I'm back from a distributor who supplies builders of model cars, boats and small robots. They need a sealed, standard-size, high-torque digital servo to steer vehicles and drive robot joints. They expect to take about 4,000 a year. It is a middle-priced product: buyers pay for strength, but they compare prices.

**Performance at 7.4 V**
- 30.5 kg·cm (2.99 N·m) stalled, 1.0 N·m rated, 300°/s.
- Travel of 90° each way for pulses of 500 to 2,500 µs.
- Free play at the output no more than 0.5°.
- Steering means constant small corrections around straight ahead, all day.
- A jammed linkage must not burn it out.

**What it fits**
- It drops into a panel opening of 41 × 20.5 mm, with 4 mm fixings on 48 × 10 mm.
- The output axis is on the centre line, 10 mm from the middle of that pattern, toward the lead's end.
- Up to 36 mm is free behind the panel, and 60 mm overall with an arm fitted.
- The output takes the customers' existing arms: standard 25-tooth spline, 5.9 mm across, with an M3 centre thread.
- We also supply one arm that takes an M3 link screw at 20 or 24 mm.
- The supply is 6 to 7.4 V and gives at most 4 A. The receiver is 250 mm away and takes the usual keyed three-way plug at 2.54 mm pitch.

**Other limits**
- 95 g at most, arm included.
- IP54: mud, spray and dust.
- Owners must be able to change worn gears at home with hand tools.
- No holding is needed with the power off.

**Our shop** is a normal small precision-drive maker. We have milling, turning, grinding, heat treatment, gear hobbing down to module 0.3, moulding, sheet work and electronics assembly. Casting, forging, sintering and plating are bought locally, and standard parts come from catalogues.

The designer's answer:

## What a stalled link does to the servo

At stall, a link in the arm's inner hole, 20 mm out, pulls 2.99 / 0.020 = 150 N; at the rated torque it pulls 50 N. Stall sets the strength and the rated torque sets the wear.

The opening allows a body 40 × 20 mm. With side walls of 1.4 mm, 17.2 mm is left inside, so the motor can be 17 mm in diameter. A 17 × 20 mm brushed motor gives 12 mN·m at 3.5 A and turns at 17,800 rpm. The speed asks for 17,800 rpm / 50 rpm = 356:1 at most. At an assumed 70% efficiency the torque is 12 mN·m × 354.7 × 0.7 = 2.98 N·m. The speed is reached only without the drag of gears and seal, and the torque is 0.01 N·m short. There is nothing to spare, so a slightly faster and stronger motor must be found within the 4 A.

## Getting 355:1 into a 20 mm width

| Choice | Taken | Rejected, and why |
|---|---|---|
| Reduction | four spur stages | Three stages need about 7.1:1 each. Even 9 teeth at module 0.3 then need a wheel of 19 mm pitch diameter, which leaves under 0.5 mm of wall. |
| Arrangement | motor beside the output axis | A planetary set in line under the output occupies the shaft's lower end, where the angle is best read. |
| Motor | brushed | Brushless needs a three-phase bridge, and the price is middling. |
| Angle sensor | magnet over a Hall chip | A potentiometer wears at one spot when the servo works around neutral all day. |
| Case | milled aluminium | At stall the cover's centre-pin seat takes about 285 N on 2 × 1.7 mm, 84 MPa on average. Moulded plastic would creep. |

The stages are 50:9, 49:11, 36:9 and 43:12. The first two are module 0.3, the finest we hob, and the last two are 0.4. The low and upper gears share one pin, 11 mm from the output. The far gear runs 9 mm beyond it, almost exactly above the motor shaft. Its pin therefore stands in a tower of the deck that bridges the motor pinion, and the far wheel is a cup over that tower.

## The last mesh

At stall the output teeth carry 2.99 / 0.0086 = 348 N, or 370 N along the line of action. Over 4 mm of width the contact pressure is √(93 N/mm × 113,000 MPa / (π × 0.64 mm)) ≈ 2,280 MPa. At the rated torque it is about 1,320 MPa. The case's width leaves no room for a larger wheel, so these teeth are hardened and treated as wearing parts. Hardened 420 stands only about 1,200 MPa for long, so they must also be widened to 4 × (1,320 / 1,200)² ≈ 5 mm. That makes the top cover about 1 mm taller, which the 60 mm overall allow.

The shaft's weakest section is the seal groove, 5.1 mm outside and 3 mm inside. Torsion there is 16 × 2,990 × 5.1 / (π × (5.1⁴ − 3⁴)) = 130 MPa. The link's pull adds 71 MPa of bending, together √(71² + 3 × 130²) ≈ 240 MPa. Even tripled by the groove's sharp corners, that is 720 MPa, where hardened 420 yields at about 1,300 MPa.

The 5.9 mm spline has to pass through the upper bearing, so that one is 6 × 10 × 2.5 mm, and the lower one is the same. Their middles are 13.6 mm apart. With the link's pull at the spline's top and in line with the tooth force, the upper one takes 370 × 7.25/13.6 + 150 × 20.65/13.6 ≈ 425 N at stall and 140 N at the rated torque.

## Keeping free play under half a degree

The last two meshes are thinned by only 0.008 mm a tooth, so they bear little more than 0.02 mm of error between centres. The deck is therefore part of the middle body, and its bearing and pin seats are milled in one set-up. The cover's seats are too. The motor's register is cut from the other side, so the low wheel's teeth are thinned by 0.045 mm to allow for it. That far back in the train it hardly shows at the output.

The slow upper gear has 0.01 mm of play on its pin and the two faster gears have 0.03 mm. I estimate 0.33° in total.

## Pieces, materials and processes

| Piece | Material | Process, and what it asks |
|---|---|---|
| Covers, middle body | aluminium 6061-T6 | milled from two sides and anodised; bearing and pin seats plugged |
| Output gear | stainless 420 | turned, hobbed, hardened, journals ground; its module 0.23 spline is below our hobs, so it is shaped and runs out into the seal groove |
| Three pinions | stainless 420 | turned, hobbed, hardened, bores lapped; one end turned down for the wheel |
| Low, far and upper wheels | stainless 420 | turned, broached, hobbed; low left soft, far hardened on its rim only, upper hardened through |
| Motor pinion | brass C360 | turned, broached, hobbed; bonded on the shaft's flat |
| Magnet carrier | brass C360 | turned |
| Arm | aluminium 6061-T6 | milled, broached, slit for two clamp screws |
| Control board | FR4 | etched and reflowed |
| Insulator | PET | die-cut adhesive film |
| Grommet | NBR | moulded |

The motor, bearings, needle-roller pins, shims, magnet, O-rings, screws and plug are bought.

At 4,000 a year, casting tools for three case pieces would still leave every seat to be milled.

## Mud, heat and wires

- **Joints:** a 0.5 mm cord lies in a 0.4 mm rebate at each one, and the case closes metal to metal on its rims.
- **Shaft and screws:** an O-ring on the shaft is squeezed 18% by the cover's 6.25 mm bore. Small O-rings seal the four case screws.
- **Heat:** two M1.6 screws draw the motor's face against the deck, which leads its heat into the case.
- **Board:** it lies beside the motor, under the magnet. All five wires end at the edge furthest from the Hall chip.
- **Lead:** the 300 mm lead has a slack bend inside and leaves through the grommet, whose flange takes a pull.

## Built from the deck up, and opened the same way

1. Press the lower bearing into the deck and screw in the motor.
2. Lower the low gear beside the tower and slide it 2.4 mm sideways underneath. Then push in both pins.
3. Add the far shim, far gear, centre shim, output gear, upper gear and upper bearing. The centre shim overhangs the far wheel's teeth, so it must follow that gear.
4. Fit the shaft seal, case ring and top cover.
5. From below, fit the wired board, then the bottom cover and four M2 screws.

For service, those four screws free the top cover and the gears lift out in the opposite order. Both bearings slip on the shaft, so no puller is needed.

The motor pinion is bonded to its shaft, so it is changed with the motor. A plug between motor and board would need room and money, so the spare motor comes with its pinion on and already wired to a board, lead and grommet. With the gears and the bottom cover off, two motor screws and two board screws free the old set. It comes out downward in one piece, as the board ends 1.35 − 0.9 = 0.45 mm short of the motor. The motor screws get a weak threadlocker, so that a small screwdriver frees them. Owners who solder can buy the motor alone.

A new output gear or board needs its neutral stored again, which the firmware lets the owner do from the receiver. With the link off, the stick is held at one end, at the other and at the first again, for 5 s each, straight after switching on. That frees the output, which is turned to neutral by hand, and 5 s with the stick centred stores it.

## Check against the brief

| Target | Verdict |
|---|---|
| 2.99 N·m stalled | to be tested: 2.98 calculated, no margin; needs the stronger motor |
| 1.0 N·m rated | to be tested: a third of the motor's stall torque; heating decides |
| 300°/s | 301 calculated without load or drag; needs the faster motor; to be tested |
| ±90° for 500 to 2,500 µs | set in firmware, to be tested; there is no mechanical stop |
| Free play 0.5° | estimated 0.33°; to be tested |
| Jam protection | cut-out after 8 s of overload or above 70 °C; 26 W for 8 s heats the 6 g rotor by about 80 °C, to 150 °C from a warm start, so the time must be cut to what the winding bears; to be tested |
| Panel, fixings, axis | met: body 40 × 20, holes 4.4 on 48 × 10, axis 10 mm off the middle; it is tipped in lead end first, since the grommet stands out 5.6 mm |
| 36 mm behind the panel | met: 32.3 |
| 60 mm overall | met: 51 to the arm's screw head |
| Spline, M3 thread, arm | met: 25 teeth, 5.9 mm across, M3 6 mm deep; arm holes at 20 and 24 mm |
| 6 to 7.4 V, 4 A | to be tested on reversal: 3.5 A stalled, but a sudden reversal at full speed would draw nearly 2 × 3.5 = 7 A, as the motor's own voltage adds to the supply's. The firmware therefore first shorts the motor until it is down to a tenth of its speed. That costs a little time and leaves 1.1 × 3.5 A, or 3.87 A with the logic's 0.02 A. The stronger motor and the winding's tolerance can use up the rest, so it must brake nearer to standstill |
| Plug and 250 mm reach | met: keyed JR plug at 2.54 mm, 300 mm lead |
| 95 g with arm | budget 78 g, and the parts may add up to about 90 g, to which the wider last gears and larger bearing add a few grams; to be weighed |
| IP54 | to be tested |
| Gears changed at home | to be tested: the low, far, upper and output gears change by hand, and the motor pinion comes on a spare motor that is already wired to its board; after a new output gear or board, the owner stores neutral from the receiver |
| Small corrections all day | the angle sensor has no rubbing contact; wear of the gears and motor to be tested |
| No holding with the power off | no brake fitted |
| Middle price | not costed, nor is the wired spare motor; both must be, at 4,000 a year |

These weak spots stay open:
- Repeated stalls will pit the last gears; how many they stand at 5 mm wide has to be worked out.
- At stall the upper bearing sees nearly twice its static rating, so a larger one is needed, such as 6 × 13 × 3.5 mm.
- I estimate 320 MPa at the mouths of the centre pin's seats, against about 386 MPa that the aluminium bears. Fatigue has yet to be calculated, and may call for deeper seats.
- The plug is rated for 3 A continuous, so the 3.5 A of a stall must stay brief, which the cut-out's new time has to ensure.
- A worn motor pinion costs its owner a motor and, without soldering, a board as well. The distributor must be asked whether that will do.

The firmware is not part of the model that follows. I won't release the servo until these points are settled, and its braking before a reversal and a full change of gears with hand tools have both been tried.

design.py (build123d, millimetres) builds the pieces and their assembly, and ends with product, the parts list, where each made piece names the folder of its shop programs. Its other words: bodies: what moves as one, the first standing still; joins: how the copies of a body hold; joints: a tree, each at 0 in the pose drawn; couples: gears, screws, belts and cables; cables: drawn only; order: each copy with the way it comes from, and how far; show: about six seconds of the product at work; beside: lies by the product; yearly: how many are made in a year; spec: the ratings, loads, sizes and flows of such a product; drives: what moves each axis; tools: tool points with their payload. Part 1 of 2:

FILE: design.py
"""Sealed standard-size digital servo, 30.5 kg cm: three-piece aluminium case, four steel spur stages, magnetic angle sensor."""
import math

from build123d import *


# ---- Case. Heights in the top cover, middle body and gear train count from the upper seam.
CASE_L, CASE_W, CASE_R = 40, 20, 1.3
BOTTOM_H, MIDDLE_H = 6, 22
SEAM_Z = BOTTOM_H + MIDDLE_H
LIP_L, LIP_W, LIP_R = 38.2, 18.2, 1.2  # locates the pieces at both case joints
LIP_PLAY, LIP_END_PLAY = 0.06, 0.1  # a side and on top, so that each joint closes on its rim alone
RING_CORD, REBATE_W, REBATE_H = 0.5, 0.58, 0.4  # case ring, squeezed 20%
BAY_HALF_W, BAY_END, BAY_CORNER, BAY_R = 8.6, -18.6, 4.7, 2.2  # room for motor and board
SCREW_PITCH_X, SCREW_PITCH_Y = 35.2, 15.2
SCREW_D, SCREW_L, SCREW_HEAD_D, SCREW_HEAD_H, SCREW_HOLE_D = 2, 32, 3.5, 1.3, 2.2  # JIS B 1111 pan head
SCREW_PLACES = [(i * SCREW_PITCH_X / 2, j * SCREW_PITCH_Y / 2) for i in (-1, 1) for j in (-1, 1)]
LEAD_IN, LEAD_ANGLE = 0.3, 30  # lead-ins are at 45 degrees, or at this angle where the wall is thin or a seal passes
LEAD_FLARE = LEAD_IN * math.tan(math.radians(LEAD_ANGLE))

# ---- Axes, on the centre line
OUTPUT_X = -10
CENTRE_X = OUTPUT_X + 11
FAR_X = CENTRE_X + 9
MOTOR_X = CENTRE_X + 8.85

# ---- Top cover
SHOULDER_Z, PLATEAU_Z, BOSS_Z = 11.6, 14, 15
EDGE_CHAMFER = 0.6
PLATEAU_X0, PLATEAU_X1, PLATEAU_W = -18.8, 18, 17.4
SLOPE_X, SLOPE_ANGLE = 3.7, 3
LABEL_X0, LABEL_X1, LABEL_W, LABEL_DEPTH, LABEL_R = 5, 16.5, 14.6, 0.3, 0.8
BOSS_D, BOSS_CHAMFER, SHAFT_HOLE_D = 12.4, 0.7, 6.25
TAB_SPAN, TAB_W, TAB_Z, TAB_T, TAB_R, TAB_ROOT_R, TAB_CHAMFER = 55.2, 18.5, 4.3, 2.5, 0.6, 1.1, 0.4
TAB_PLAIN, TAB_RUN_OUT = 2.1, 1  # the tab's chamfer runs out in a cone this far from the wall, and this far beside the tab
MOUNT_PITCH_X, MOUNT_PITCH_Y, MOUNT_D, MOUNT_SLOT = 48, 10, 4.4, 2.6  # standard servo mounting, 48 x 10
GEAR_ROOM_R, GEAR_ROOM_Z = 9, 8.6
UPPER_ROOM_R, UPPER_ROOM_X1, CEILING_Z = 7.8, 8.5, 11.3
THREAD_Z, CORE_Z, CORE_D = 6.1, 7.2, 1.6  # M2 for the case screws
RELIEF_D, RELIEF_H = 8.6, 0.1  # frees the bearing's inner ring

GROOVES, GROOVE_Z, GROOVE_PITCH, GROOVE_W, GROOVE_DEPTH = 5, -17.5, 3.3, 1, 0.3
GROOVE_SHORTEST, GROOVE_STEP = 7, 2
GROOVE_END_R = 3  # the slitting saw's run-out
DECK_Z = 1.4
BAY_Z, DEEP_R = -3.5, 3.3  # the deck's underside, and the corners of the deep bay
RECESS_R, RECESS_Z, RECESS_RUN, WELL_D = 8, 0.4, 2.4, 13.2  # the low wheel slides in along the run; the well lies round the lower bearing
TOWER_D, TOWER_Z, CHAMBER_D, CHAMBER_Z = 6.8, 5.8, 4, 2.1  # bridges the motor pinion and carries the far pin
REGISTER_D, REGISTER_H = 6.02, 2.2  # for the motor's nose
MOTOR_SCREW_Y, MOTOR_SCREW_Z, MOTOR_HOLE_D, MOTOR_WELL_D = 6, -0.1, 1.8, 3.5  # two M1.6 draw the motor's face onto the deck, which takes its heat
POST_D, POST_Y, POST_Z, POST_THREAD_H, POST_CORE_H = 4, 6.2, -11.5, 3.7, 4.4  # M2 for the control board
MOTOR_SCREW_PLACES = [(MOTOR_X, y) for y in (-MOTOR_SCREW_Y, MOTOR_SCREW_Y)]
POST_PLACES = [(OUTPUT_X, y) for y in (-POST_Y, POST_Y)]

# ---- Bottom cover
FLOOR_T, BOTTOM_LIP_H = 1.9, 1
BASE_CHAMFER = 0.4
CORNER_RELIEF_R, CORNER_RELIEF_H = 1.9, 1.4
SCREW_SEAL_CORD, SCREW_SEAL_SEAT_D, SCREW_SEAL_SEAT_H = 0.5, 2.85, 0.6  # O-ring 2 x 0.5 on the plain shank, squeezed 15%
INSULATOR_T, INSULATOR_GAP = 0.2, 0.4

# ---- Grommet and lead
LEAD_Z, WIRE_D = 4.3, 1.5
GROMMET_OUT, GROMMET_NECK_OUT = 5.6, 1.7
GROMMET_TIP, GROMMET_HEAD, GROMMET_NECK = (6.2, 3.2), (6.8, 3.9), (6.2, 3.7)  # width, height
GROMMET_R, GROMMET_SQUEEZE = 0.4, 0.2
WAY_D, WAY_WEB = 1.35, 0.4  # seals and grips each wire of the flat lead, and the web between them
GROMMET_FLANGE_W, GROMMET_FLANGE_T, GROMMET_FLANGE_DROP = 7.2, 1, 2.1
LEAD_BEND_R, MOTOR_WIRE_D, MOTOR_BEND_R = 5, 1.1, 3.6  # inside the case
COIL_X, COIL_Y, COIL_R, COIL_QUARTERS = -99, 15.5, 17, 7
PLUG_L, PLUG_W, PLUG_T, PLUG_PITCH, PLUG_Y = 14, 7.9, 2.6, 2.54, -12.8  # JR servo plug

# ---- Gears: module, teeth, profile shift, outside diameter, thinning of a tooth; 50/9 x 49/11 x 36/9 x 43/12 = 355
FINE_THINNING, COARSE_THINNING = 0.015, 0.008  # with the play on the pins, 0.33 degrees of backlash at the output
LOW_WHEEL_THINNING = 0.045  # the first mesh has more play, since the motor's register and the centre pin's seat are cut from opposite sides of the deck
MOTOR_PINION, LOW_WHEEL = (0.3, 9, 0.5, 3.5, FINE_THINNING), (0.3, 50, -0.5, 15.25, LOW_WHEEL_THINNING)
LOW_PINION, FAR_WHEEL = (0.3, 11, 0.5, 4.15, FINE_THINNING), (0.3, 49, -0.5, 15, FINE_THINNING)
FAR_PINION, UPPER_WHEEL = (0.4, 9, 0.5, 4.7, COARSE_THINNING), (0.4, 36, -0.5, 14.8, COARSE_THINNING)
UPPER_PINION, OUTPUT_WHEEL = (0.4, 12, 0.5, 5.95, COARSE_THINNING), (0.4, 43, -0.5, 17.6, COARSE_THINNING)
PRESSURE_ANGLE = 20
SPLINE, SPLINE_ANGLE = (0.23, 25, 0, 5.9, 0.02), 30  # standard 25T servo spline
# The pins are needle rollers of the -0.004 grade, which push into their H7 seats by hand. The plays are those left after hardening and pressing: each gear's bore is then lapped to its gauge.
CENTRE_PIN_D, FAR_PIN_D = 2, 1.5
CENTRE_PIN_Z, CENTRE_PIN_L, FAR_PIN_Z, FAR_PIN_L = -2.5, 15.8, 2.9, 9.8  # the greatest lengths, h13
PIN_END_PLAY = 0.1  # each pin is shut in between two blind seats
FAST_PLAY, SLOW_PLAY = 0.03, 0.01  # on the pins; the upper gear turns at 180 rpm at most, and each 0.01 of its play is 0.09 degrees at the output
LOW_BORE_D, FAR_BORE_D, UPPER_BORE_D = CENTRE_PIN_D + FAST_PLAY, FAR_PIN_D + FAST_PLAY, CENTRE_PIN_D + SLOW_PLAY
SHIM_RIM, SHIM_T, END_PLAY = 0.75, 0.2, 0.05
PRESS = 0.02  # on the diameter, of the low and far wheels' soft hubs, which hang on their pinions by this grip alone
UPPER_PRESS = 0.01  # the upper wheel is hard right through, and is shut in between its shoulder and the cover
LOW_Z, LOW_WHEEL_T, LOW_PINION_L, LOW_STUB_D = 0.7, 1, 3.35, 3.5
LOW_STUB_L = LOW_Z + LOW_WHEEL_T - RECESS_Z  # only the pinion's ground end bears on the deck
FAR_Z, FAR_WHEEL_T, FAR_CUP_D, FAR_CUP_H, FAR_CUP_BORE, FAR_CUP_CHAMFER = 2, 1.5, 10, 6.2, 7.6, 0.4
FAR_PINION_Z, FAR_PINION_L, FAR_STUB_D = TOWER_Z + SHIM_T, 5.2, 4
FAR_STUB_L = FAR_Z + FAR_CUP_H - FAR_PINION_Z
FAR_ROOF_T = FAR_STUB_L - 0.2  # only the pinion's ground end bears on the shim
UPPER_PINION_Z, UPPER_PINION_L, UPPER_STUB_D = RECESS_Z + LOW_PINION_L + END_PLAY + SHIM_T, 7.2, 5.3
UPPER_Z, UPPER_WHEEL_T, UPPER_DISH_D, UPPER_DISH_H = 8.5, 2.5, 11.4, 0.4
MOTOR_PINION_Z, MOTOR_PINION_L, BOND_PLAY = -1, 2.85, 0.02  # driven by the shaft's flat and bonded, since a press would split its thin rim
DECK_PINS = [(CENTRE_X, CENTRE_PIN_D, CENTRE_PIN_Z, RECESS_Z), (FAR_X, FAR_PIN_D, FAR_PIN_Z, TOWER_Z)]  # x, diameter, floor and mouth of each seat
COVER_PINS = [(x, d, floor + length + PIN_END_PLAY) for (x, d, floor, _), length in zip(DECK_PINS, (CENTRE_PIN_L, FAR_PIN_L))]  # x, diameter, floor

# ---- Output gear, its bearings and the angle sensor
BEARING_BORE, BEARING_D, BEARING_W = 6, 10, 2.5  # MR106
INNER_RING_D, BALL_D = 7.1, 1.2
LOWER_BEARING_Z = -2.3
JOURNAL_D = BEARING_BORE - 0.005  # g5: both bearings slip on and off, so that the gears are changed by hand
LOWER_SEAT_D, UPPER_SEAT_D, SHAFT_END_PLAY = BEARING_D - 0.005, BEARING_D + 0.005, 0.1  # pressed into the deck, sliding in the cover
SHAFT_Z, NECK_D, NECK_R = -2.4, 6.4, 0.6
OUTPUT_WHEEL_Z, OUTPUT_WHEEL_T, OUTPUT_WHEEL_CHAMFER = 4.2, 4, 0.2
SPLINE_Z, SPLINE_TOP, SPLINE_CHAMFER = 14.95, 19.6, 0.5
SEAL_CORD, GLAND_D, GLAND_W = 0.7, 5.1, 0.8  # a groove for the O-ring 5 x 0.7, greased, squeezed 18% by the cover's bore; the spline's cutter runs out in it
GLAND_Z = SPLINE_Z - GLAND_W
CENTRE_THREAD_D, CENTRE_THREAD_H, CENTRE_CORE_D, CENTRE_CORE_H = 3, 6, 2.5, 7.2  # M3 for the arm's screw
STEM_D, STEM_PLAY, STEM_L, STEM_HOLE_H = 3, 0.04, 2.5, 3.4  # bonded, since a press would swell the journal
CARRIER_D, CARRIER_H = 5.6, 6.3  # ends 1 above the Hall chip
MAGNET_D, MAGNET_H, MAGNET_PLAY = 4, 2, 0.05

# ---- Motor and board
MOTOR_D, MOTOR_L, MOTOR_NOSE_D, MOTOR_NOSE_H, MOTOR_TAIL_H = 17, 20, 6, 1.6, 1.2
MOTOR_SHAFT_D, MOTOR_FLAT, MOTOR_THREAD_D, MOTOR_THREAD_H = 1.5, 0.15, 1.6, 2.2
TERMINAL_Y, TERMINAL_H = 6, 1.7
MOTOR_Z = SEAM_Z + BAY_Z
CONTROL_X0, CONTROL_X1, CONTROL_W, CONTROL_CORNER, BOARD_T = -7.6, 10.9, 16.6, 4.4, 1  # from the output's axis
CONTROL_Z = SEAM_Z + POST_Z - BOARD_T
PADS_X, PAD_PITCH, PAD_HOLE_D = 9.5, 2.2, 1  # all five wires end at the edge that is furthest from the Hall chip
LEAD_PADS = [(PADS_X, side * PAD_PITCH) for side in (1, 0, -1)]  # ground, supply, signal
MOTOR_PADS = [(PADS_X, side * TERMINAL_Y) for side in (-1, 1)]

# ---- Arm, an accessory that lies beside the servo
ARM_AT, ARM_TURN, CENTRE_SCREW_AT = (13.5, 18.3, 0), 190, (2, 24)
ARM_HUB_D, ARM_H, ARM_W, ARM_T, ARM_BLEND_R, ARM_CHAMFER = 15, 5.7, 7.2, 3.7, 6, 0.3
ARM_HOLES, ARM_SINK, ARM_PAD_W = (20, 24), 0.15, 5.6
ARM_SOCKET_H, ARM_SOCKET_PLAY, ARM_WELL_D, ARM_WELL_H, ARM_HOLE_D = 2.8, 0.04, 8, 1.9, 3.2
ARM_WELL_R = 1  # round the well's floor: it leaves a wall to the clamp screws' pockets
ARM_SPLINE = (*SPLINE[:2], ARM_SOCKET_PLAY / SPLINE[0], SPLINE[3] + 2 * ARM_SOCKET_PLAY, 0)  # fits the standard 25T servo spline
ARM_SLIT_W, ARM_SLIT_END, ARM_SLIT_HOLE_D = 0.4, 9.2, 2.2
CLAMP_X, CLAMP_Z, CLAMP_SEAT_Y, CLAMP_POCKET_W, CLAMP_L = 4.8, 2, 2.8, 4.2, 6
CLAMP_POCKET_R = 0.8  # the square pocket keeps the cutter's radius

UP = (Align.CENTER, Align.CENTER, Align.MIN)
DOWN = (Align.CENTER, Align.CENTER, Align.MAX)


def polar(r, angle):
    return r * math.cos(angle), r * math.sin(angle)


def root_d(gear):
    module, teeth, shift = gear[:3]
    return module * (teeth + 2 * shift - 2.5)


def flank(gear, outside=None, angle=PRESSURE_ANGLE):
    """Radius and half the tooth's angle at the root, and at the start, middle and end of the involute."""
    module, teeth, shift, tip_d, thinning = gear
    alpha, pitch_r = math.radians(angle), module * teeth / 2
    base_r, tip_r, root_r = pitch_r * math.cos(alpha), (outside or tip_d) / 2, root_d(gear) / 2
    at_base = (module * (math.pi / 2 + 2 * shift * math.tan(alpha)) - thinning) / (2 * pitch_r) + math.tan(alpha) - alpha
    start_r = max(base_r, root_r + 0.1 * module)
    rolls = [(r, math.acos(base_r / r)) for r in (start_r, (start_r + tip_r) / 2, tip_r)]
    points = [(r, at_base - math.tan(a) + a) for r, a in rolls]
    return [(root_r, points[0][1] + (start_r - root_r) / (3 * root_r)), *points]


def toothed(gear, z=0, outside=None, angle=PRESSURE_ANGLE):
    """A gear's outline at height z, with a tooth on +x."""
    side, pitch = flank(gear, outside, angle), 2 * math.pi / gear[1]
    rise, fall = [polar(r, -half) for r, half in side], [polar(r, half) for r, half in side]
    with BuildLine() as tooth:
        Line(*rise[:2])
        ThreePointArc(*rise[1:])
        RadiusArc(rise[3], fall[3], -side[3][0])
        ThreePointArc(*fall[:0:-1])
        Line(fall[1], fall[0])
        RadiusArc(fall[0], polar(side[0][0], pitch - side[0][1]), -side[0][0])
    with BuildSketch(Plane.XY.offset(z)) as outline:
        make_face([edge.rotate(Axis.Z, k * 360 / gear[1]) for k in range(gear[1]) for edge in tooth.edges()])
    return outline.sketch


def serration(pinion, stub_d, press=PRESS):
    """A wheel's bore: it grips the tips of its pinion's turned-down teeth, and their flanks carry the torque."""
    return toothed(pinion, outside=stub_d - press)


def turned(points):
    """A half section (radius, z), to be revolved about z."""
    with BuildSketch(Plane.XZ) as section:
        Polygon(*points, align=None)
    return section.sketch


def mouth(d, z, way, flare=LEAD_FLARE):
    """The half section of a bore's lead-in at z; way is 1 where the bore runs up from there, and -1 where it runs down."""
    return turned([(0, z), (d / 2 + flare, z), (d / 2, z + way * LEAD_IN), (0, z + way * LEAD_IN)])


def lip(z=0, grow=0):
    with BuildSketch(Plane.XY.offset(z)) as outline:
        RectangleRounded(LIP_L + 2 * grow, LIP_W + 2 * grow, LIP_R + grow)
    return outline.sketch


def bay(z=0, inset=0, r=BAY_R):
    """The inside of the case: round about the motor, with cut corners past the screws at the lead's end."""
    half, end = BAY_HALF_W - inset, BAY_END + inset
    corner = BAY_CORNER - inset * (2 - math.sqrt(2))
    with BuildSketch(Plane.XY.offset(z)) as outline:
        with BuildLine():
            FilletPolyline((MOTOR_X, half), (end + corner, half), (end, half - corner), (end, corner - half), (end + corner, -half), (MOTOR_X, -half), radius=r - inset)
            ThreePointArc((MOTOR_X, -half), (MOTOR_X + half, 0), (MOTOR_X, half))
        make_face()
    return outline.sketch


def stadium(x0, x1, r, z=0):
    with BuildSketch(Plane.XY.offset(z)) as outline:
        with Locations(((x0 + x1) / 2, 0)):
            SlotCenterToCenter(x1 - x0, 2 * r)
    return outline.sketch


def panel(x0, x1, width, r, z=0):
    with BuildSketch(Plane.XY.offset(z)) as outline:
        with Locations(((x0 + x1) / 2, 0)):
            RectangleRounded(x1 - x0, width, r)
    return outline.sketch


def case_outline():
    return panel(-CASE_L / 2, CASE_L / 2, CASE_W, CASE_R)


def tab_outline(z=0):
    """Both tabs with their open holes, blended into the case's outline."""
    with BuildSketch(Plane.XY.offset(z)) as outline:
        RectangleRounded(CASE_L, CASE_W, CASE_R)
        Rectangle(TAB_SPAN, TAB_W)
        fillet([v for v in outline.vertices() if abs(abs(v.Y) - TAB_W / 2) < 0.01 and abs(v.X) < CASE_L / 2], TAB_ROOT_R)
        with GridLocations(MOUNT_PITCH_X, MOUNT_PITCH_Y, 2, 2):
            Circle(MOUNT_D / 2, mode=Mode.SUBTRACT)
        with GridLocations(TAB_SPAN, MOUNT_PITCH_Y, 2, 2):
            Rectangle(TAB_SPAN - MOUNT_PITCH_X, MOUNT_SLOT, mode=Mode.SUBTRACT)
        fillet([v for v in outline.vertices() if abs(v.X) > TAB_SPAN / 2 - 0.01], TAB_R)
    return outline.sketch


def slope_z(x):
    """Height of the plateau, which falls toward the far end."""
    return PLATEAU_Z - max(x - SLOPE_X, 0) * math.tan(math.radians(SLOPE_ANGLE))


def above_slope(depth):
    """Side outline of all that lies above the plateau, sunk by depth."""
    with BuildSketch(Plane.XZ) as outline:
        Polygon(*[(x, slope_z(x) - depth) for x in (SLOPE_X, CASE_L / 2)], (CASE_L / 2, BOSS_Z), (SLOPE_X, BOSS_Z), align=None)
    return outline.sketch


def make_top_cover():
    with BuildPart() as tabs:
        extrude(tab_outline(TAB_Z), TAB_T)
        chamfer(tabs.edges().group_by(Axis.Z)[-1], TAB_CHAMFER)
        with BuildSketch(Plane.XY.offset(TAB_Z)):
            add(tab_outline())
            Rectangle(CASE_L + 2 * TAB_PLAIN, 2 * CASE_W, mode=Mode.INTERSECT)
            with GridLocations(MOUNT_PITCH_X, MOUNT_PITCH_Y, 2, 2):
                Circle(MOUNT_D / 2 + 2 * TAB_CHAMFER, mode=Mode.SUBTRACT)
        extrude(amount=TAB_T)
        with Locations((0, 0, TAB_Z + TAB_T - TAB_CHAMFER - TAB_RUN_OUT + 0.01)):
            with GridLocations(CASE_L + 2 * TAB_PLAIN, TAB_W + 2 * TAB_RUN_OUT, 2, 2):
                Cone(0, TAB_PLAIN, TAB_PLAIN, align=UP, mode=Mode.SUBTRACT)
    with BuildPart() as plateau:
        extrude(panel(PLATEAU_X0, PLATEAU_X1, PLATEAU_W, CASE_R, SHOULDER_Z), PLATEAU_Z - SHOULDER_Z)
        extrude(above_slope(0), CASE_W, both=True, mode=Mode.SUBTRACT)
        chamfer([e for e in plateau.edges() if e.bounding_box().min.Z > SHOULDER_Z + 0.1 and abs(e.center().X - SLOPE_X) > 0.01], EDGE_CHAMFER)
    with BuildPart() as label:
        extrude(panel(LABEL_X0, LABEL_X1, LABEL_W, LABEL_R, SHOULDER_Z), BOSS_Z - SHOULDER_Z)
        extrude(above_slope(LABEL_DEPTH), CASE_W, both=True, mode=Mode.INTERSECT)
    with BuildPart() as cover:
        extrude(case_outline(), SHOULDER_Z)
        chamfer(cover.edges().group_by(Axis.Z)[-1], EDGE_CHAMFER)
        add([tabs.part, plateau.part])
        add(label.part, mode=Mode.SUBTRACT)
        with Locations((OUTPUT_X, 0, PLATEAU_Z)):
            Cylinder(BOSS_D / 2, BOSS_Z - PLATEAU_Z, align=UP)
        chamfer(cover.edges().group_by(Axis.Z)[-1], BOSS_CHAMFER)
        # rebate for the case ring, socket for the deck, room for the gears
        extrude(lip(grow=REBATE_W), REBATE_H, mode=Mode.SUBTRACT)
        extrude(lip(grow=LIP_PLAY), DECK_Z + LIP_END_PLAY, mode=Mode.SUBTRACT)
        extrude(stadium(OUTPUT_X, FAR_X, GEAR_ROOM_R), GEAR_ROOM_Z, mode=Mode.SUBTRACT)
        extrude(stadium(OUTPUT_X, UPPER_ROOM_X1, UPPER_ROOM_R), CEILING_Z, mode=Mode.SUBTRACT)
        # bearing seat, the bore in which the shaft's seal runs, and the pins' seats, each with its lead-in
        with Locations((OUTPUT_X, 0, CEILING_Z)):
            Cone(UPPER_SEAT_D / 2 + LEAD_IN, UPPER_SEAT_D / 2, LEAD_IN, align=UP, mode=Mode.SUBTRACT)
            for d, h in ((UPPER_SEAT_D, SHAFT_END_PLAY), (RELIEF_D, SHAFT_END_PLAY + RELIEF_H), (SHAFT_HOLE_D, BOSS_Z)):
                Cylinder(d / 2, BEARING_W + h, align=UP, mode=Mode.SUBTRACT)
        with Locations((OUTPUT_X, 0, CEILING_Z + BEARING_W + SHAFT_END_PLAY + RELIEF_H)):
            Cone(SHAFT_HOLE_D / 2 + LEAD_FLARE, SHAFT_HOLE_D / 2, LEAD_IN, align=UP, mode=Mode.SUBTRACT)
        for x, d, floor in COVER_PINS:
            with Locations((x, 0, CEILING_Z)):
                Cylinder(d / 2, floor - CEILING_Z, align=UP, mode=Mode.SUBTRACT)
                Cone(d / 2 + LEAD_IN, d / 2, LEAD_IN, align=UP, mode=Mode.SUBTRACT)
        with Locations(*SCREW_PLACES):
            Cylinder(SCREW_D / 2, THREAD_Z, align=UP, mode=Mode.SUBTRACT)
            Cylinder(CORE_D / 2, CORE_Z, align=UP, mode=Mode.SUBTRACT)
    return cover.part


def groove_ends(level):
    """Where the groove at the lead's end stops, as x on the near and on the far side."""
    return [GROOVE_SHORTEST + GROOVE_STEP * k - CASE_L / 2 for k in (level, GROOVES - 1 - level)]


GROOVE_RUN_OUT = math.sqrt(GROOVE_END_R ** 2 - (GROOVE_END_R - GROOVE_DEPTH) ** 2)


def groove(level):
    """One level's grooves, round both ends of the middle body."""
    with BuildSketch(Plane.XY.offset(GROOVE_Z + level * GROOVE_PITCH)) as outline:
        for turn in (1, -1):
            for side, end in zip((-turn, turn), groove_ends(level)):
                with Locations((turn * (end - GROOVE_RUN_OUT), 0)):
                    Rectangle(CASE_L, CASE_W, align=(Align.MAX if turn > 0 else Align.MIN, Align.MIN if side > 0 else Align.MAX))
                    with Locations((0, side * (CASE_W / 2 - GROOVE_DEPTH + GROOVE_END_R))):
                        Circle(GROOVE_END_R)
        RectangleRounded(CASE_L - 2 * GROOVE_DEPTH, CASE_W - 2 * GROOVE_DEPTH, CASE_R - GROOVE_DEPTH, mode=Mode.SUBTRACT)
    return outline.sketch


def upper_bay(z=0):
    """The bay above the control board: its two posts stand out from the side walls."""
    with BuildSketch(Plane.XY.offset(z)) as outline:
        add(bay(r=DEEP_R))
        with Locations((OUTPUT_X, -CASE_W / 2), (OUTPUT_X, CASE_W / 2)):
            SlotCenterToCenter(CASE_W - 2 * POST_Y, POST_D, rotation=90, mode=Mode.SUBTRACT)
        offset(amount=0.1 - DEEP_R)
        offset(amount=DEEP_R - 0.1)
    return outline.sketch


def recess(z=0):
    return stadium(CENTRE_X - RECESS_RUN, CENTRE_X, RECESS_R, z)


def make_middle_body():
    """Origin: the middle of the upper seam."""
    socket_z = BOTTOM_LIP_H + LIP_END_PLAY - MIDDLE_H
    with BuildPart() as body:
        extrude(case_outline(), -MIDDLE_H)
        for level in range(GROOVES):
            extrude(groove(level), GROOVE_W / 2, both=True, mode=Mode.SUBTRACT)
        # the deck and its tower, undercut for the low wheel
        extrude(lip(), DECK_Z - LEAD_IN)
        loft([lip(DECK_Z - LEAD_IN), lip(DECK_Z, -LEAD_FLARE)], ruled=True)
        with Locations((FAR_X, 0, DECK_Z)):
            Cylinder(TOWER_D / 2, TOWER_Z - DECK_Z, align=UP)
        extrude(recess(RECESS_Z), CHAMBER_Z - RECESS_Z, mode=Mode.SUBTRACT)
        # from below: rebate for the case ring, socket for the bottom cover's lip, the bay
        extrude(lip(-MIDDLE_H, REBATE_W), REBATE_H, mode=Mode.SUBTRACT)
        extrude(lip(-MIDDLE_H, LIP_PLAY), socket_z + MIDDLE_H, mode=Mode.SUBTRACT)
        loft([bay(socket_z, -LEAD_FLARE, DEEP_R), bay(socket_z + LEAD_IN, 0, DEEP_R)], ruled=True, mode=Mode.SUBTRACT)
        extrude(bay(socket_z, 0, DEEP_R), POST_Z - socket_z, mode=Mode.SUBTRACT)
        extrude(upper_bay(POST_Z), BAY_Z - POST_Z, mode=Mode.SUBTRACT)
        with Locations(*[(x, y, POST_Z) for x, y in POST_PLACES]):
            Cylinder(SCREW_D / 2, POST_THREAD_H, align=UP, mode=Mode.SUBTRACT)
            Cylinder(CORE_D / 2, POST_CORE_H, align=UP, mode=Mode.SUBTRACT)
        # the motor's register, pinion chamber and screws
        with Locations((MOTOR_X, 0, BAY_Z)):
            Cone(REGISTER_D / 2 + LEAD_FLARE, REGISTER_D / 2, LEAD_IN, align=UP, mode=Mode.SUBTRACT)
            Cylinder(REGISTER_D / 2, REGISTER_H, align=UP, mode=Mode.SUBTRACT)
            Cylinder(CHAMBER_D / 2, CHAMBER_Z - BAY_Z, align=UP, mode=Mode.SUBTRACT)
        with Locations(*[(x, y, DECK_Z) for x, y in MOTOR_SCREW_PLACES]):
            CounterBoreHole(MOTOR_HOLE_D / 2, MOTOR_WELL_D / 2, DECK_Z - MOTOR_SCREW_Z, DECK_Z - BAY_Z)
        # seats for the lower bearing and the pins
        with Locations((OUTPUT_X, 0, RECESS_Z)):
            Cylinder(WELL_D / 2, DECK_Z, align=UP, mode=Mode.SUBTRACT)
            Cylinder(RELIEF_D / 2, RECESS_Z - BAY_Z, align=DOWN, mode=Mode.SUBTRACT)
        for x, d, floor, top in ((OUTPUT_X, LOWER_SEAT_D, LOWER_BEARING_Z, RECESS_Z), *DECK_PINS):
            with Locations((x, 0, top)):
                Cylinder(d / 2, top - floor, align=DOWN, mode=Mode.SUBTRACT)
                Cone(d / 2, d / 2 + LEAD_IN, LEAD_IN, align=DOWN, mode=Mode.SUBTRACT)
        with Locations(*SCREW_PLACES):
            Hole(SCREW_HOLE_D / 2)
    return body.part


NOTCH_W = GROMMET_NECK[0] - 2 * GROMMET_SQUEEZE
NOTCH_Z = LEAD_Z - GROMMET_NECK[1] / 2 + GROMMET_SQUEEZE


def make_bottom_cover():
    with BuildPart() as cover:
        extrude(case_outline(), BOTTOM_H)
        chamfer(cover.edges().group_by(Axis.Z)[0], BASE_CHAMFER)
        extrude(lip(BOTTOM_H), BOTTOM_LIP_H - LEAD_IN)
        loft([lip(BOTTOM_H + BOTTOM_LIP_H - LEAD_IN), lip(BOTTOM_H + BOTTOM_LIP_H, -LEAD_FLARE)], ruled=True)
        extrude(bay(FLOOR_T), BOTTOM_H, mode=Mode.SUBTRACT)
        with Locations((BAY_END, 0, NOTCH_Z)):
            Box(CASE_W / 2, NOTCH_W, BOTTOM_H, align=UP, mode=Mode.SUBTRACT)
        # corner reliefs for the screw heads, each with a seat for its seal
        with BuildSketch():
            with GridLocations(CASE_L, CASE_W, 2, 2):
                RectangleRounded(CASE_L - SCREW_PITCH_X + 2 * CORNER_RELIEF_R, CASE_W - SCREW_PITCH_Y + 2 * CORNER_RELIEF_R, CORNER_RELIEF_R)
        extrude(amount=CORNER_RELIEF_H, mode=Mode.SUBTRACT)
        with Locations(*SCREW_PLACES):
            Cylinder(SCREW_SEAL_SEAT_D / 2, CORNER_RELIEF_H + SCREW_SEAL_SEAT_H, align=UP, mode=Mode.SUBTRACT)
            Cylinder(SCREW_HOLE_D / 2, BOTTOM_H + BOTTOM_LIP_H, align=UP, mode=Mode.SUBTRACT)
    return cover.part


def output_profile():
    """The output gear's blank as (radius, z), from its lower end to its top."""
    journal, neck, wheel, spline = JOURNAL_D / 2, NECK_D / 2, OUTPUT_WHEEL[3] / 2, SPLINE[3] / 2
    low, high, edge = OUTPUT_WHEEL_Z, OUTPUT_WHEEL_Z + OUTPUT_WHEEL_T, OUTPUT_WHEEL_CHAMFER
    shoulder = LOWER_BEARING_Z + BEARING_W
    return [(journal - LEAD_IN, SHAFT_Z), (journal, SHAFT_Z + LEAD_IN), (journal, shoulder), (neck, shoulder), (neck, low),
            (wheel - edge, low), (wheel, low + edge), (wheel, high - edge), (wheel - edge, high),
            (neck, high), (neck, CEILING_Z), (journal, CEILING_Z), (journal, GLAND_Z),
            (spline, SPLINE_Z), (spline, SPLINE_TOP - SPLINE_CHAMFER), (spline - SPLINE_CHAMFER, SPLINE_TOP)]


def tooth_gaps(gear, z, **form):
    with BuildSketch(Plane.XY.offset(z)) as gaps:
        Circle(gear[3])
        add(toothed(gear, **form), mode=Mode.SUBTRACT)
    return gaps.sketch


def make_output_gear():
    with BuildPart() as gear:
        revolve(turned([(0, SHAFT_Z), *output_profile(), (0, SPLINE_TOP)]), Axis.Z)
        necks = gear.edges().filter_by(GeomType.CIRCLE).filter_by(lambda e: abs(e.radius - NECK_D / 2) < 0.01)
        fillet(necks.sort_by(Axis.Z)[1:3], NECK_R)
        extrude(tooth_gaps(OUTPUT_WHEEL, OUTPUT_WHEEL_Z, outside=OUTPUT_WHEEL[3] + LEAD_IN), OUTPUT_WHEEL_T, mode=Mode.SUBTRACT)
        extrude(tooth_gaps(SPLINE, SPLINE_Z, outside=JOURNAL_D, angle=SPLINE_ANGLE), SPLINE_TOP - SPLINE_Z, mode=Mode.SUBTRACT)
        with BuildSketch(Plane.XY.offset(GLAND_Z)):
            Circle(NECK_D / 2)
            Circle(GLAND_D / 2, mode=Mode.SUBTRACT)
        extrude(amount=GLAND_W, mode=Mode.SUBTRACT)
        with Locations((0, 0, SPLINE_TOP)):
            Cylinder(CENTRE_THREAD_D / 2, CENTRE_THREAD_H, align=DOWN, mode=Mode.SUBTRACT)
            Cylinder(CENTRE_CORE_D / 2, CENTRE_CORE_H, align=DOWN, mode=Mode.SUBTRACT)
            Cone(CENTRE_THREAD_D / 2, CENTRE_THREAD_D / 2 + LEAD_IN / 2, LEAD_IN / 2, align=DOWN, mode=Mode.SUBTRACT)
        with Locations((0, 0, SHAFT_Z)):
            Cylinder(STEM_D / 2, STEM_HOLE_H, align=UP, mode=Mode.SUBTRACT)
            Cone(STEM_D / 2 + LEAD_IN, STEM_D / 2, LEAD_IN, align=UP, mode=Mode.SUBTRACT)
    return gear.part


def stepped_pinion(gear, length, bore, stub_d, end, shoulder):
    """A pinion whose teeth are turned down from one end to a shoulder, to take its wheel."""
    r, tip, lead, far = stub_d / 2, gear[3] / 2, math.copysign(LEAD_IN, shoulder - end), length - end
    with BuildPart() as pinion:
        extrude(toothed(gear), length)
        revolve(turned([(r - LEAD_IN, end), (r, end + lead), (r, shoulder), (gear[3], shoulder), (gear[3], end)]), Axis.Z, mode=Mode.SUBTRACT)
        revolve(turned([(tip - LEAD_IN, far), (tip + LEAD_IN, far - 2 * lead), (tip + LEAD_IN, far)]), Axis.Z, mode=Mode.SUBTRACT)
        Cylinder(bore / 2, length, align=UP, mode=Mode.SUBTRACT)
        for z, way in ((0, 1), (length, -1)):
            revolve(mouth(bore, z, way), Axis.Z, mode=Mode.SUBTRACT)
    return pinion.part


def make_low_pinion():
    return stepped_pinion(LOW_PINION, LOW_PINION_L, LOW_BORE_D, LOW_STUB_D, 0, LOW_STUB_L)


def make_far_pinion():
    return stepped_pinion(FAR_PINION, FAR_PINION_L, FAR_BORE_D, FAR_STUB_D, 0, FAR_STUB_L)


def make_upper_pinion():
    return stepped_pinion(UPPER_PINION, UPPER_PINION_L, UPPER_BORE_D, UPPER_STUB_D, UPPER_PINION_L, UPPER_Z - UPPER_PINION_Z)


def make_low_wheel():
    with BuildPart() as wheel:
        extrude(toothed(LOW_WHEEL), LOW_WHEEL_T)
        revolve(mouth(root_d(LOW_PINION), LOW_WHEEL_T, -1), Axis.Z, mode=Mode.SUBTRACT)
        extrude(serration(LOW_PINION, LOW_STUB_D), LOW_WHEEL_T, mode=Mode.SUBTRACT)
    return wheel.part


def make_far_wheel():
    with BuildPart() as wheel:
        extrude(toothed(FAR_WHEEL), FAR_WHEEL_T)
        Cylinder(FAR_CUP_D / 2, FAR_CUP_H, align=UP)
        chamfer(wheel.edges().group_by(Axis.Z)[-1], FAR_CUP_CHAMFER)
        Cylinder(FAR_CUP_BORE / 2, FAR_CUP_H - FAR_ROOF_T, align=UP, mode=Mode.SUBTRACT)
        revolve(mouth(root_d(FAR_PINION), FAR_CUP_H, -1), Axis.Z, mode=Mode.SUBTRACT)
        extrude(serration(FAR_PINION, FAR_STUB_D), FAR_CUP_H, mode=Mode.SUBTRACT)
    return wheel.part


def make_upper_wheel():
    with BuildPart() as wheel:
        extrude(toothed(UPPER_WHEEL), UPPER_WHEEL_T)
        with Locations((0, 0, UPPER_WHEEL_T)):
            Cylinder(UPPER_DISH_D / 2, UPPER_DISH_H, align=DOWN, mode=Mode.SUBTRACT)
        revolve(mouth(root_d(UPPER_PINION), 0, 1), Axis.Z, mode=Mode.SUBTRACT)
        extrude(serration(UPPER_PINION, UPPER_STUB_D, UPPER_PRESS), UPPER_WHEEL_T, mode=Mode.SUBTRACT)
    return wheel.part


def flatted(z=0, play=0):
    """The section of the motor's shaft, with its flat toward +x."""
    with BuildSketch(Plane.XY.offset(z)) as outline:
        Circle((MOTOR_SHAFT_D + play) / 2)
        with Locations(((MOTOR_SHAFT_D + play) / 2 - MOTOR_FLAT, 0)):
            Rectangle(MOTOR_SHAFT_D, MOTOR_SHAFT_D, align=(Align.MIN, Align.CENTER), mode=Mode.SUBTRACT)
    return outline.sketch


def make_motor_pinion():
    with BuildPart() as pinion:
        extrude(toothed(MOTOR_PINION), MOTOR_PINION_L)
        revolve(mouth(MOTOR_SHAFT_D + BOND_PLAY - 2 * MOTOR_FLAT, 0, 1, LEAD_IN), Axis.Z, mode=Mode.SUBTRACT)
        extrude(flatted(play=BOND_PLAY), MOTOR_PINION_L, mode=Mode.SUBTRACT)
    return pinion.part


def make_magnet_carrier():
    """Brass, so that it holds the magnet's field away from the steel shaft."""
    with BuildPart() as carrier:
        Cylinder(CARRIER_D / 2, CARRIER_H, align=UP)
        Cylinder((STEM_D - STEM_PLAY) / 2, CARRIER_H + STEM_L, align=UP)
        chamfer(carrier.edges().group_by(Axis.Z)[-1], LEAD_IN)
        Cylinder((MAGNET_D + 2 * MAGNET_PLAY) / 2, MAGNET_H, align=UP, mode=Mode.SUBTRACT)
    return carrier.part


def wire_way():
    with BuildSketch(Plane.YZ) as outline:
        Rectangle(2 * WIRE_D, WAY_WEB)
        with GridLocations(WIRE_D, 0, 3, 1):
            Circle(WAY_D / 2)
    return outline.sketch


def make_grommet():
    """Origin: on the lead's axis, in the case's end face."""
    wall, lip_x, top = BAY_END + CASE_L / 2, (CASE_L - LIP_L) / 2, BOTTOM_H + BOTTOM_LIP_H - LEAD_Z
    with BuildPart() as grommet:
        for x, size in ((-GROMMET_OUT, GROMMET_TIP), (-GROMMET_NECK_OUT, GROMMET_HEAD)):
            with BuildSketch(Plane.YZ.offset(x)):
                RectangleRounded(*size, GROMMET_R)
        loft()
        with BuildSketch(Plane.YZ.offset(-GROMMET_NECK_OUT)):
            RectangleRounded(*GROMMET_NECK, GROMMET_R)
        extrude(amount=GROMMET_NECK_OUT + wall)
        # a flange takes the lead's pull inside the wall, and a tongue closes the notch in the lip
        with Locations((wall, 0, top)):
            Box(GROMMET_FLANGE_T, GROMMET_FLANGE_W, top + GROMMET_FLANGE_DROP, align=(Align.MIN, Align.CENTER, Align.MAX))
            Box(wall - lip_x, NOTCH_W, top, align=(Align.MAX, Align.CENTER, Align.MAX))
        extrude(wire_way(), GROMMET_OUT, both=True, mode=Mode.SUBTRACT)
    return grommet.part


def make_insulator():
    with BuildPart() as sheet:
        extrude(bay(0, INSULATOR_GAP), INSULATOR_T)
    return sheet.part


def board_outline():
    """Corners cut at the lead's end, to pass the case screws."""
    x0, x1, half, corner = CONTROL_X0, CONTROL_X1, CONTROL_W / 2, CONTROL_CORNER
    return [(x1, -half), (x1, half), (x0 + corner, half), (x0, half - corner), (x0, corner - half), (x0 + corner, -half)]


def make_control_board():
    """Origin: under the Hall chip, on the output's axis."""
    with BuildPart() as board:
        with BuildSketch():
            Polygon(*board_outline(), align=None)
            with Locations(*LEAD_PADS, *MOTOR_PADS):
                Circle(PAD_HOLE_D / 2, mode=Mode.SUBTRACT)
            with Locations((0, -POST_Y), (0, POST_Y)):
                Circle(SCREW_HOLE_D / 2, mode=Mode.SUBTRACT)
        extrude(amount=BOARD_T)
    return board.part


def arm_outline(z=0):
    with BuildSketch(Plane.XY.offset(z)) as outline:
        Circle(ARM_HUB_D / 2)
        with Locations((ARM_HOLES[1] / 2, 0)):
            SlotCenterToCenter(ARM_HOLES[1], ARM_W)
        fillet([v for v in outline.vertices() if 0 < v.X < ARM_HUB_D / 2 and abs(v.Y) > 1], ARM_BLEND_R)
    return outline.sketch


def clamp_plane(side):
    """The seat of a clamp screw's head; the two face opposite ways."""
    return Plane((side * CLAMP_X, -side * CLAMP_SEAT_Y, CLAMP_Z), x_dir=(side, 0, 0), z_dir=(0, -side, 0))


def make_arm():
    with BuildPart() as arm:
        extrude(arm_outline(ARM_H), -ARM_T)
        chamfer(arm.edges().group_by(Axis.Z)[-1], ARM_CHAMFER)
        Cylinder(ARM_HUB_D / 2, ARM_H - ARM_T, align=UP)
        extrude(stadium(*ARM_HOLES, ARM_PAD_W / 2), ARM_H - ARM_T)
        extrude(toothed(ARM_SPLINE, angle=SPLINE_ANGLE), ARM_SOCKET_H, mode=Mode.SUBTRACT)
        with Locations((0, 0, ARM_H)):
            CounterBoreHole(ARM_HOLE_D / 2, ARM_WELL_D / 2, ARM_WELL_H)
        well = arm.edges().filter_by(GeomType.CIRCLE).filter_by(lambda e: abs(e.radius - ARM_WELL_D / 2) < 0.01)
        fillet(well.sort_by(Axis.Z)[0], ARM_WELL_R)
        with Locations(*[(x, 0, ARM_H) for x in ARM_HOLES]):
            CounterSinkHole(CENTRE_THREAD_D / 2, CENTRE_THREAD_D / 2 + ARM_SINK, counter_sink_angle=90)
        with Locations((ARM_SLIT_END, 0)):
            Hole(ARM_SLIT_HOLE_D / 2)
            Box(ARM_SLIT_END + ARM_HUB_D, ARM_SLIT_W, ARM_H, align=(Align.MAX, Align.CENTER, Align.MIN), mode=Mode.SUBTRACT)
        for side in (1, -1):
            with BuildSketch(clamp_plane(side)):
                with Locations((0, -CLAMP_Z)):
                    RectangleRounded(CLAMP_POCKET_W, CLAMP_POCKET_W + 2 * CLAMP_Z, CLAMP_POCKET_R)
            extrude(amount=ARM_HUB_D / 2, mode=Mode.SUBTRACT)
            with Locations(clamp_plane(side)):
                Cylinder(SCREW_HOLE_D / 2, CLAMP_SEAT_Y, align=DOWN, mode=Mode.SUBTRACT)
                Cylinder(SCREW_D / 2, ARM_HUB_D, align=DOWN, mode=Mode.SUBTRACT)
    return arm.part


# ---- Bought parts

def make_motor():
    """Origin: the middle of the front face; the shaft points up."""
    with BuildPart() as can:
        Cylinder(MOTOR_D / 2, MOTOR_L, align=DOWN)
        fillet(can.edges().filter_by(GeomType.CIRCLE), 0.5)
        Cylinder(MOTOR_NOSE_D / 2, MOTOR_NOSE_H, align=UP)
        with Locations((0, 0, -MOTOR_L)):
            Cylinder(MOTOR_NOSE_D / 2, MOTOR_TAIL_H, align=DOWN)
            with Locations((0, -TERMINAL_Y), (0, TERMINAL_Y)):
                Box(1.6, 0.4, TERMINAL_H, align=DOWN)
            Cylinder(MOTOR_SHAFT_D / 2 + 0.02, MOTOR_L + MOTOR_NOSE_H, align=UP, mode=Mode.SUBTRACT)
        with Locations((0, 0, -2.6)):
            Cylinder(6.1, MOTOR_L - 4.3, align=DOWN, mode=Mode.SUBTRACT)
        with Locations((0, -MOTOR_SCREW_Y), (0, MOTOR_SCREW_Y)):
            Cylinder(MOTOR_THREAD_D / 2, MOTOR_THREAD_H, align=DOWN, mode=Mode.SUBTRACT)
    return can.part


def make_motor_rotor():
    with BuildPart() as rotor:
        with BuildSketch(Plane.XY.offset(-3)):
            Circle(5.8)
            with PolarLocations(5.8, 3):
                Rectangle(6, 1.4, mode=Mode.SUBTRACT)
        extrude(amount=-11)
        with Locations((0, 0, -2.7)):
            Cylinder(1.8, MOTOR_L - 4.5, align=DOWN)
        with Locations((0, 0, 0.1 - MOTOR_L)):
            Cylinder(MOTOR_SHAFT_D / 2, MOTOR_L - 0.1 + MOTOR_PINION_Z - BAY_Z, align=UP)
        extrude(flatted(MOTOR_PINION_Z - BAY_Z), MOTOR_PINION_L)
    return rotor.part


def make_bearing_inner():
    with BuildPart() as ring:
        Cylinder(INNER_RING_D / 2, BEARING_W, align=UP)
        Hole(BEARING_BORE / 2)
        chamfer(ring.edges().filter_by(GeomType.CIRCLE).group_by(SortBy.RADIUS)[0], 0.1)
        with Locations((0, 0, BEARING_W / 2)):
            Torus((BEARING_BORE + BEARING_D) / 4, BALL_D / 2, mode=Mode.SUBTRACT)
    return ring.part


def make_bearing_outer():
    with BuildPart() as ring:
        Cylinder(BEARING_D / 2, BEARING_W, align=UP)
        chamfer(ring.edges().filter_by(GeomType.CIRCLE), 0.1)
        Hole(INNER_RING_D / 2)
        with Locations((0, 0, BEARING_W / 2)):
            Torus((BEARING_BORE + BEARING_D) / 4, BALL_D / 2)
        with Locations((0, 0, 0), (0, 0, BEARING_W)):
            Cylinder(4.4, 0.4, mode=Mode.SUBTRACT)
    return ring.part


def needle(d, length):
    with BuildPart() as pin:
        Cylinder(d / 2, length, align=UP)
        chamfer(pin.edges().filter_by(GeomType.CIRCLE), 0.15)
    return pin.part


def make_centre_pin():
    return needle(CENTRE_PIN_D, CENTRE_PIN_L)


def make_far_pin():
    return needle(FAR_PIN_D, FAR_PIN_L)


def shim_ring(d):
    with BuildPart() as shim:
        Cylinder(d / 2 + SHIM_RIM, SHIM_T, align=UP)
        Hole(d / 2 + 0.025)
    return shim.part


def make_shim():
    return shim_ring(CENTRE_PIN_D)


def make_far_shim():
    return shim_ring(FAR_PIN_D)


def make_magnet():
    with BuildPart() as magnet:
        Cylinder(MAGNET_D / 2, MAGNET_H, align=UP)
        chamfer(magnet.edges().filter_by(GeomType.CIRCLE), 0.15)
    return magnet.part


def pan_screw(d, length, head_d, head_h):
    with BuildPart() as screw:
        Cylinder(head_d / 2, head_h, align=UP)
        fillet(screw.edges().sort_by(Axis.Z)[-1], head_h / 2)
        Cylinder(d / 2, length, align=DOWN)
        chamfer(screw.edges().sort_by(Axis.Z)[0], d / 8)
        with BuildSketch(Plane.XY.offset(head_h)):
            Rectangle(d, d / 4)
            Rectangle(d / 4, d)
        extrude(amount=-0.7 * head_h, mode=Mode.SUBTRACT)
    return screw.part


def make_case_screw():
    return pan_screw(SCREW_D, SCREW_L, SCREW_HEAD_D, SCREW_HEAD_H)


def make_motor_screw():
    return pan_screw(MOTOR_THREAD_D, 5, 3.2, 1.3)


def make_board_screw():
    return pan_screw(SCREW_D, 4, 4, 1.6)


def make_centre_screw():
    return pan_screw(CENTRE_THREAD_D, 6, 5.6, 2.4)


def make_clamp_screw():
    with BuildPart() as screw:
        Cylinder(1.9, 2, align=UP)
        chamfer(screw.edges().sort_by(Axis.Z)[-1], 0.15)
        Cylinder(SCREW_D / 2, CLAMP_L, align=DOWN)
        with BuildSketch(Plane.XY.offset(2)):
            RegularPolygon(0.75, 6, major_radius=False)
        extrude(amount=-1.1, mode=Mode.SUBTRACT)
    return screw.part


def o_ring(bore, cord):
    with BuildPart() as ring:
        Torus((bore + cord) / 2, cord / 2)
    return ring.part


def make_shaft_seal():
    return o_ring(GLAND_D, SEAL_CORD)


def make_screw_seal():
    return o_ring(SCREW_D, SCREW_SEAL_CORD)


def make_case_ring():
    """An O-ring, as it lies stretched round the lip."""
    path = lip(grow=RING_CORD / 2).wire()
    with BuildPart() as ring:
        with BuildSketch(Plane(path @ 0, z_dir=path % 0)):
            Circle(RING_CORD / 2)
        sweep(path=path)
    return ring.part

def make_plug():
    """Origin: under the wires' entry. Two bevelled edges key it."""
    with BuildPart() as plug:
        Box(PLUG_L, PLUG_W, PLUG_T, align=(Align.MIN, Align.CENTER, Align.MIN))
        chamfer(plug.edges().filter_by(Axis.X).group_by(Axis.Z)[-1], 0.6)
        for k in (-1, 0, 1):
            with Locations((0, k * PLUG_PITCH, PLUG_T / 2)):
                Box(8, 1.8, 1.8, mode=Mode.SUBTRACT)
            with Locations((PLUG_L, k * PLUG_PITCH, PLUG_T / 2)):
                Box(12, 0.9, 0.9, mode=Mode.SUBTRACT)
            with Locations((PLUG_L / 2, k * PLUG_PITCH, PLUG_T)):
                Box(2.5, 1.4, 0.8, mode=Mode.SUBTRACT)
    return plug.part


# ---- Places

def meshed(gear, turn, mate, toward):
    """The angle at which mate meshes with gear, which stands at turn; mate lies in the direction toward."""
    return (toward + 180 + 180 / mate[1] - (turn - toward) * gear[1] / mate[1]) % (360 / mate[1])


UPPER_TURN = meshed(OUTPUT_WHEEL, 0, UPPER_PINION, 0)
FAR_TURN = meshed(UPPER_WHEEL, UPPER_TURN, FAR_PINION, 0)
LOW_TURN = meshed(FAR_WHEEL, FAR_TURN, LOW_PINION, 180)
MOTOR_TURN = meshed(LOW_WHEEL, LOW_TURN, MOTOR_PINION, 0)
PLUG_AT = (COIL_X + COIL_R, PLUG_Y, 0)


def on_axis(x, z, turn=0):
    return Location((x, 0, SEAM_Z + z), (0, 0, turn))


def head_down(x, y, z):
    return Location((x, y, z), (180, 0, 0))


def cable(d, finish, way):
    return {"d": d, "finish": finish, "through": [["case", list(point), list(heading)] for point, heading in way]}


def lead_wire(k, finish):
    """From its hole in the control board, in a slack bend to the grommet, and through a loose coil to the plug."""
    (pad_x, pad_y), side = LEAD_PADS[k], 1 - k
    y, r, top, low = side * WIRE_D, COIL_R - side * WIRE_D, LEAD_Z - WIRE_D / 4, WIRE_D / 2
    way = [((OUTPUT_X + pad_x, pad_y, CONTROL_Z), (0, 0, -1)), ((OUTPUT_X + pad_x, y, LEAD_Z + LEAD_BEND_R), (0, 0, -1)), ((OUTPUT_X + pad_x - LEAD_BEND_R, y, LEAD_Z), (-1, 0, 0)),
           ((BAY_END + GROMMET_FLANGE_T, y, LEAD_Z), (-1, 0, 0)), ((-CASE_L / 2 - GROMMET_OUT, y, LEAD_Z), (-1, 0, 0))]
    for quarter in range(COIL_QUARTERS + 1):
        s, c = math.sin(quarter * math.pi / 2), math.cos(quarter * math.pi / 2)
        way.append(((COIL_X - r * s, COIL_Y - r * c, top + (low - top) * quarter / COIL_QUARTERS), (-c, s, 0)))
    way.append(((COIL_X + r, PLUG_Y / 2, low), (0, -1, 0)))
    way += [((PLUG_AT[0] - side * PLUG_PITCH, PLUG_Y - depth, PLUG_T / 2), (0, -1, 0)) for depth in (0, 3)]
    return cable(WIRE_D, finish, way)


def motor_wire(k, finish):
    x, y, z = OUTPUT_X + PADS_X, MOTOR_PADS[k][1], MOTOR_Z - MOTOR_L - TERMINAL_H / 2
    way = [((x, y, CONTROL_Z), (0, 0, -1)), ((x, y, z + MOTOR_BEND_R), (0, 0, -1)), ((x + MOTOR_BEND_R, y, z), (1, 0, 0)), ((MOTOR_X - 0.8, y, z), (1, 0, 0))]
    return cable(MOTOR_WIRE_D, finish, way)


if __name__ == "__main__":
    case_screw, screw_seal, case_ring = make_case_screw(), make_screw_seal(), make_case_ring()
    bearing_inner, bearing_outer = make_bearing_inner(), make_bearing_outer()
    motor_screw, board_screw, clamp_screw = make_motor_screw(), make_board_screw(), make_clamp_screw()
    assembly = Compound(children=[
        Location((0, 0, SEAM_Z)) * make_middle_body(),  # Middle body-1
        Location((0, 0, 0)) * make_bottom_cover(),  # Bottom cover-1
        Location((0, 0, SEAM_Z)) * make_top_cover(),  # Top cover-1
        *[Location((0, 0, z + REBATE_H / 2)) * case_ring for z in (BOTTOM_H, SEAM_Z)],  # Case ring
        *[head_down(x, y, CORNER_RELIEF_H) * case_screw for x, y in SCREW_PLACES],  # Case screw
        *[Location((x, y, CORNER_RELIEF_H + SCREW_SEAL_SEAT_H / 2)) * screw_seal for x, y in SCREW_PLACES],  # Screw seal
        Location((MOTOR_X, 0, MOTOR_Z)) * make_motor(),  # Motor-1
        *[Location((x, y, SEAM_Z + MOTOR_SCREW_Z)) * motor_screw for x, y in MOTOR_SCREW_PLACES],  # Motor screw
        on_axis(MOTOR_X, BAY_Z, MOTOR_TURN) * make_motor_rotor(),  # Motor rotor-1
        on_axis(MOTOR_X, MOTOR_PINION_Z, MOTOR_TURN) * make_motor_pinion(),  # Motor pinion-1
        on_axis(CENTRE_X, CENTRE_PIN_Z) * make_centre_pin(),  # Centre pin-1
        on_axis(FAR_X, FAR_PIN_Z) * make_far_pin(),  # Far pin-1
        on_axis(CENTRE_X, UPPER_PINION_Z - SHIM_T) * make_shim(),  # Shim-1
        on_axis(FAR_X, TOWER_Z) * make_far_shim(),  # Far shim-1
        on_axis(CENTRE_X, LOW_Z, LOW_TURN) * make_low_wheel(),  # Low wheel-1
        on_axis(CENTRE_X, RECESS_Z, LOW_TURN) * make_low_pinion(),  # Low pinion-1
        on_axis(FAR_X, FAR_Z, FAR_TURN) * make_far_wheel(),  # Far wheel-1
        on_axis(FAR_X, FAR_PINION_Z, FAR_TURN) * make_far_pinion(),  # Far pinion-1
        on_axis(CENTRE_X, UPPER_Z, UPPER_TURN) * make_upper_wheel(),  # Upper wheel-1
        on_axis(CENTRE_X, UPPER_PINION_Z, UPPER_TURN) * make_upper_pinion(),  # Upper pinion-1
        on_axis(OUTPUT_X, 0) * make_output_gear(),  # Output gear-1
        *[on_axis(OUTPUT_X, z) * bearing_inner for z in (LOWER_BEARING_Z, CEILING_Z)],  # Bearing inner ring
        *[on_axis(OUTPUT_X, z) * bearing_outer for z in (LOWER_BEARING_Z, CEILING_Z)],  # Bearing outer ring
        on_axis(OUTPUT_X, GLAND_Z + GLAND_W / 2) * make_shaft_seal(),  # Shaft seal-1
        on_axis(OUTPUT_X, SHAFT_Z - CARRIER_H) * make_magnet_carrier(),  # Magnet carrier-1
        on_axis(OUTPUT_X, SHAFT_Z - CARRIER_H) * make_magnet(),  # Magnet-1
        Location((OUTPUT_X, 0, CONTROL_Z)) * make_control_board(),  # Control board-1
        *[head_down(x, y, CONTROL_Z) * board_screw for x, y in POST_PLACES],  # Board screw
        Location((0, 0, FLOOR_T)) * make_insulator(),  # Insulator-1
        Location((-CASE_L / 2, 0, LEAD_Z)) * make_grommet(),  # Grommet-1
        Location(PLUG_AT, (0, 0, -90)) * make_plug(),  # Plug-1
        Location(ARM_AT, (0, 0, ARM_TURN)) * make_arm(),  # Arm-1
        *[Location(ARM_AT, (0, 0, ARM_TURN)) * clamp_plane(side).location * clamp_screw for side in (1, -1)],  # Clamp screw
        head_down(*CENTRE_SCREW_AT, 2.4) * make_centre_screw(),  # Centre screw-1
    ])

MOTOR_NAME = "brushed iron-core DC motor 17 x 20, 7.4 V, 17800 rpm, 12 mN m and 3.5 A stalled, flatted 1.5 shaft, two M1.6 in its face"
BEARING_NAME = "miniature ball bearing MR106, 6 x 10 x 2.5"
ABOVE, BELOW = [0, 0, 1], [0, 0, -1]
CLAMP_WAYS = [[*polar(1, math.radians(ARM_TURN + side)), 0] for side in (-90, 90)]


def hinge(name, x, **more):
    return {"name": name, "type": "hinge", "on": "case", "moves": name, "at": [x, 0, SEAM_Z], "axis": [0, 0, 1], **more}


def put(way, travel, *copies):
    return {"put": list(copies), "from": way, "travel": travel}


product = {
    "name": "Sealed digital servo, standard size, 30.5 kg cm",
    "yearly": 4000,
    "pieces": {
        "Top cover": {"folder": "top_cover", "material": "aluminium 6061-T6", "finish": "#a81c30 anodised aluminium"},
        "Middle body": {"folder": "middle_body", "material": "aluminium 6061-T6", "finish": "#1c1e26 anodised aluminium"},
        "Bottom cover": {"folder": "bottom_cover", "material": "aluminium 6061-T6", "finish": "#a81c30 anodised aluminium"},
        "Output gear": {"folder": "output_gear", "material": "stainless steel 420", "finish": "stainless steel"},
        "Upper wheel": {"folder": "upper_wheel", "material": "stainless steel 420", "finish": "stainless steel"},
        "Upper pinion": {"folder": "upper_pinion", "material": "stainless steel 420", "finish": "stainless steel"},
        "Far wheel": {"folder": "far_wheel", "material": "stainless steel 420", "finish": "stainless steel"},
        "Far pinion": {"folder": "far_pinion", "material": "stainless steel 420", "finish": "stainless steel"},
        "Low wheel": {"folder": "low_wheel", "material": "stainless steel 420", "finish": "stainless steel"},
        "Low pinion": {"folder": "low_pinion", "material": "stainless steel 420", "finish": "stainless steel"},
        "Motor pinion": {"folder": "motor_pinion", "material": "brass C360", "finish": "brass"},
        "Magnet carrier": {"folder": "magnet_carrier", "material": "brass C360", "finish": "brass"},
        "Control board": {"folder": "control_board", "material": "FR4", "finish": "green plastic"},
        "Insulator": {"folder": "insulator", "material": "PET", "finish": "white plastic"},
        "Grommet": {"folder": "grommet", "material": "rubber NBR", "finish": "black rubber"},
        "Arm": {"folder": "arm", "material": "aluminium 6061-T6", "finish": "#c01848 anodised aluminium"},
        "Motor": {"bought": MOTOR_NAME, "material": "steel", "finish": "zinc steel", "grams": 12,
                  "threads": [{"male": False, "d": MOTOR_THREAD_D, "pitch": 0.35, "from": [0, y, 0], "to": [0, y, -MOTOR_THREAD_H]} for _, y in MOTOR_SCREW_PLACES]},
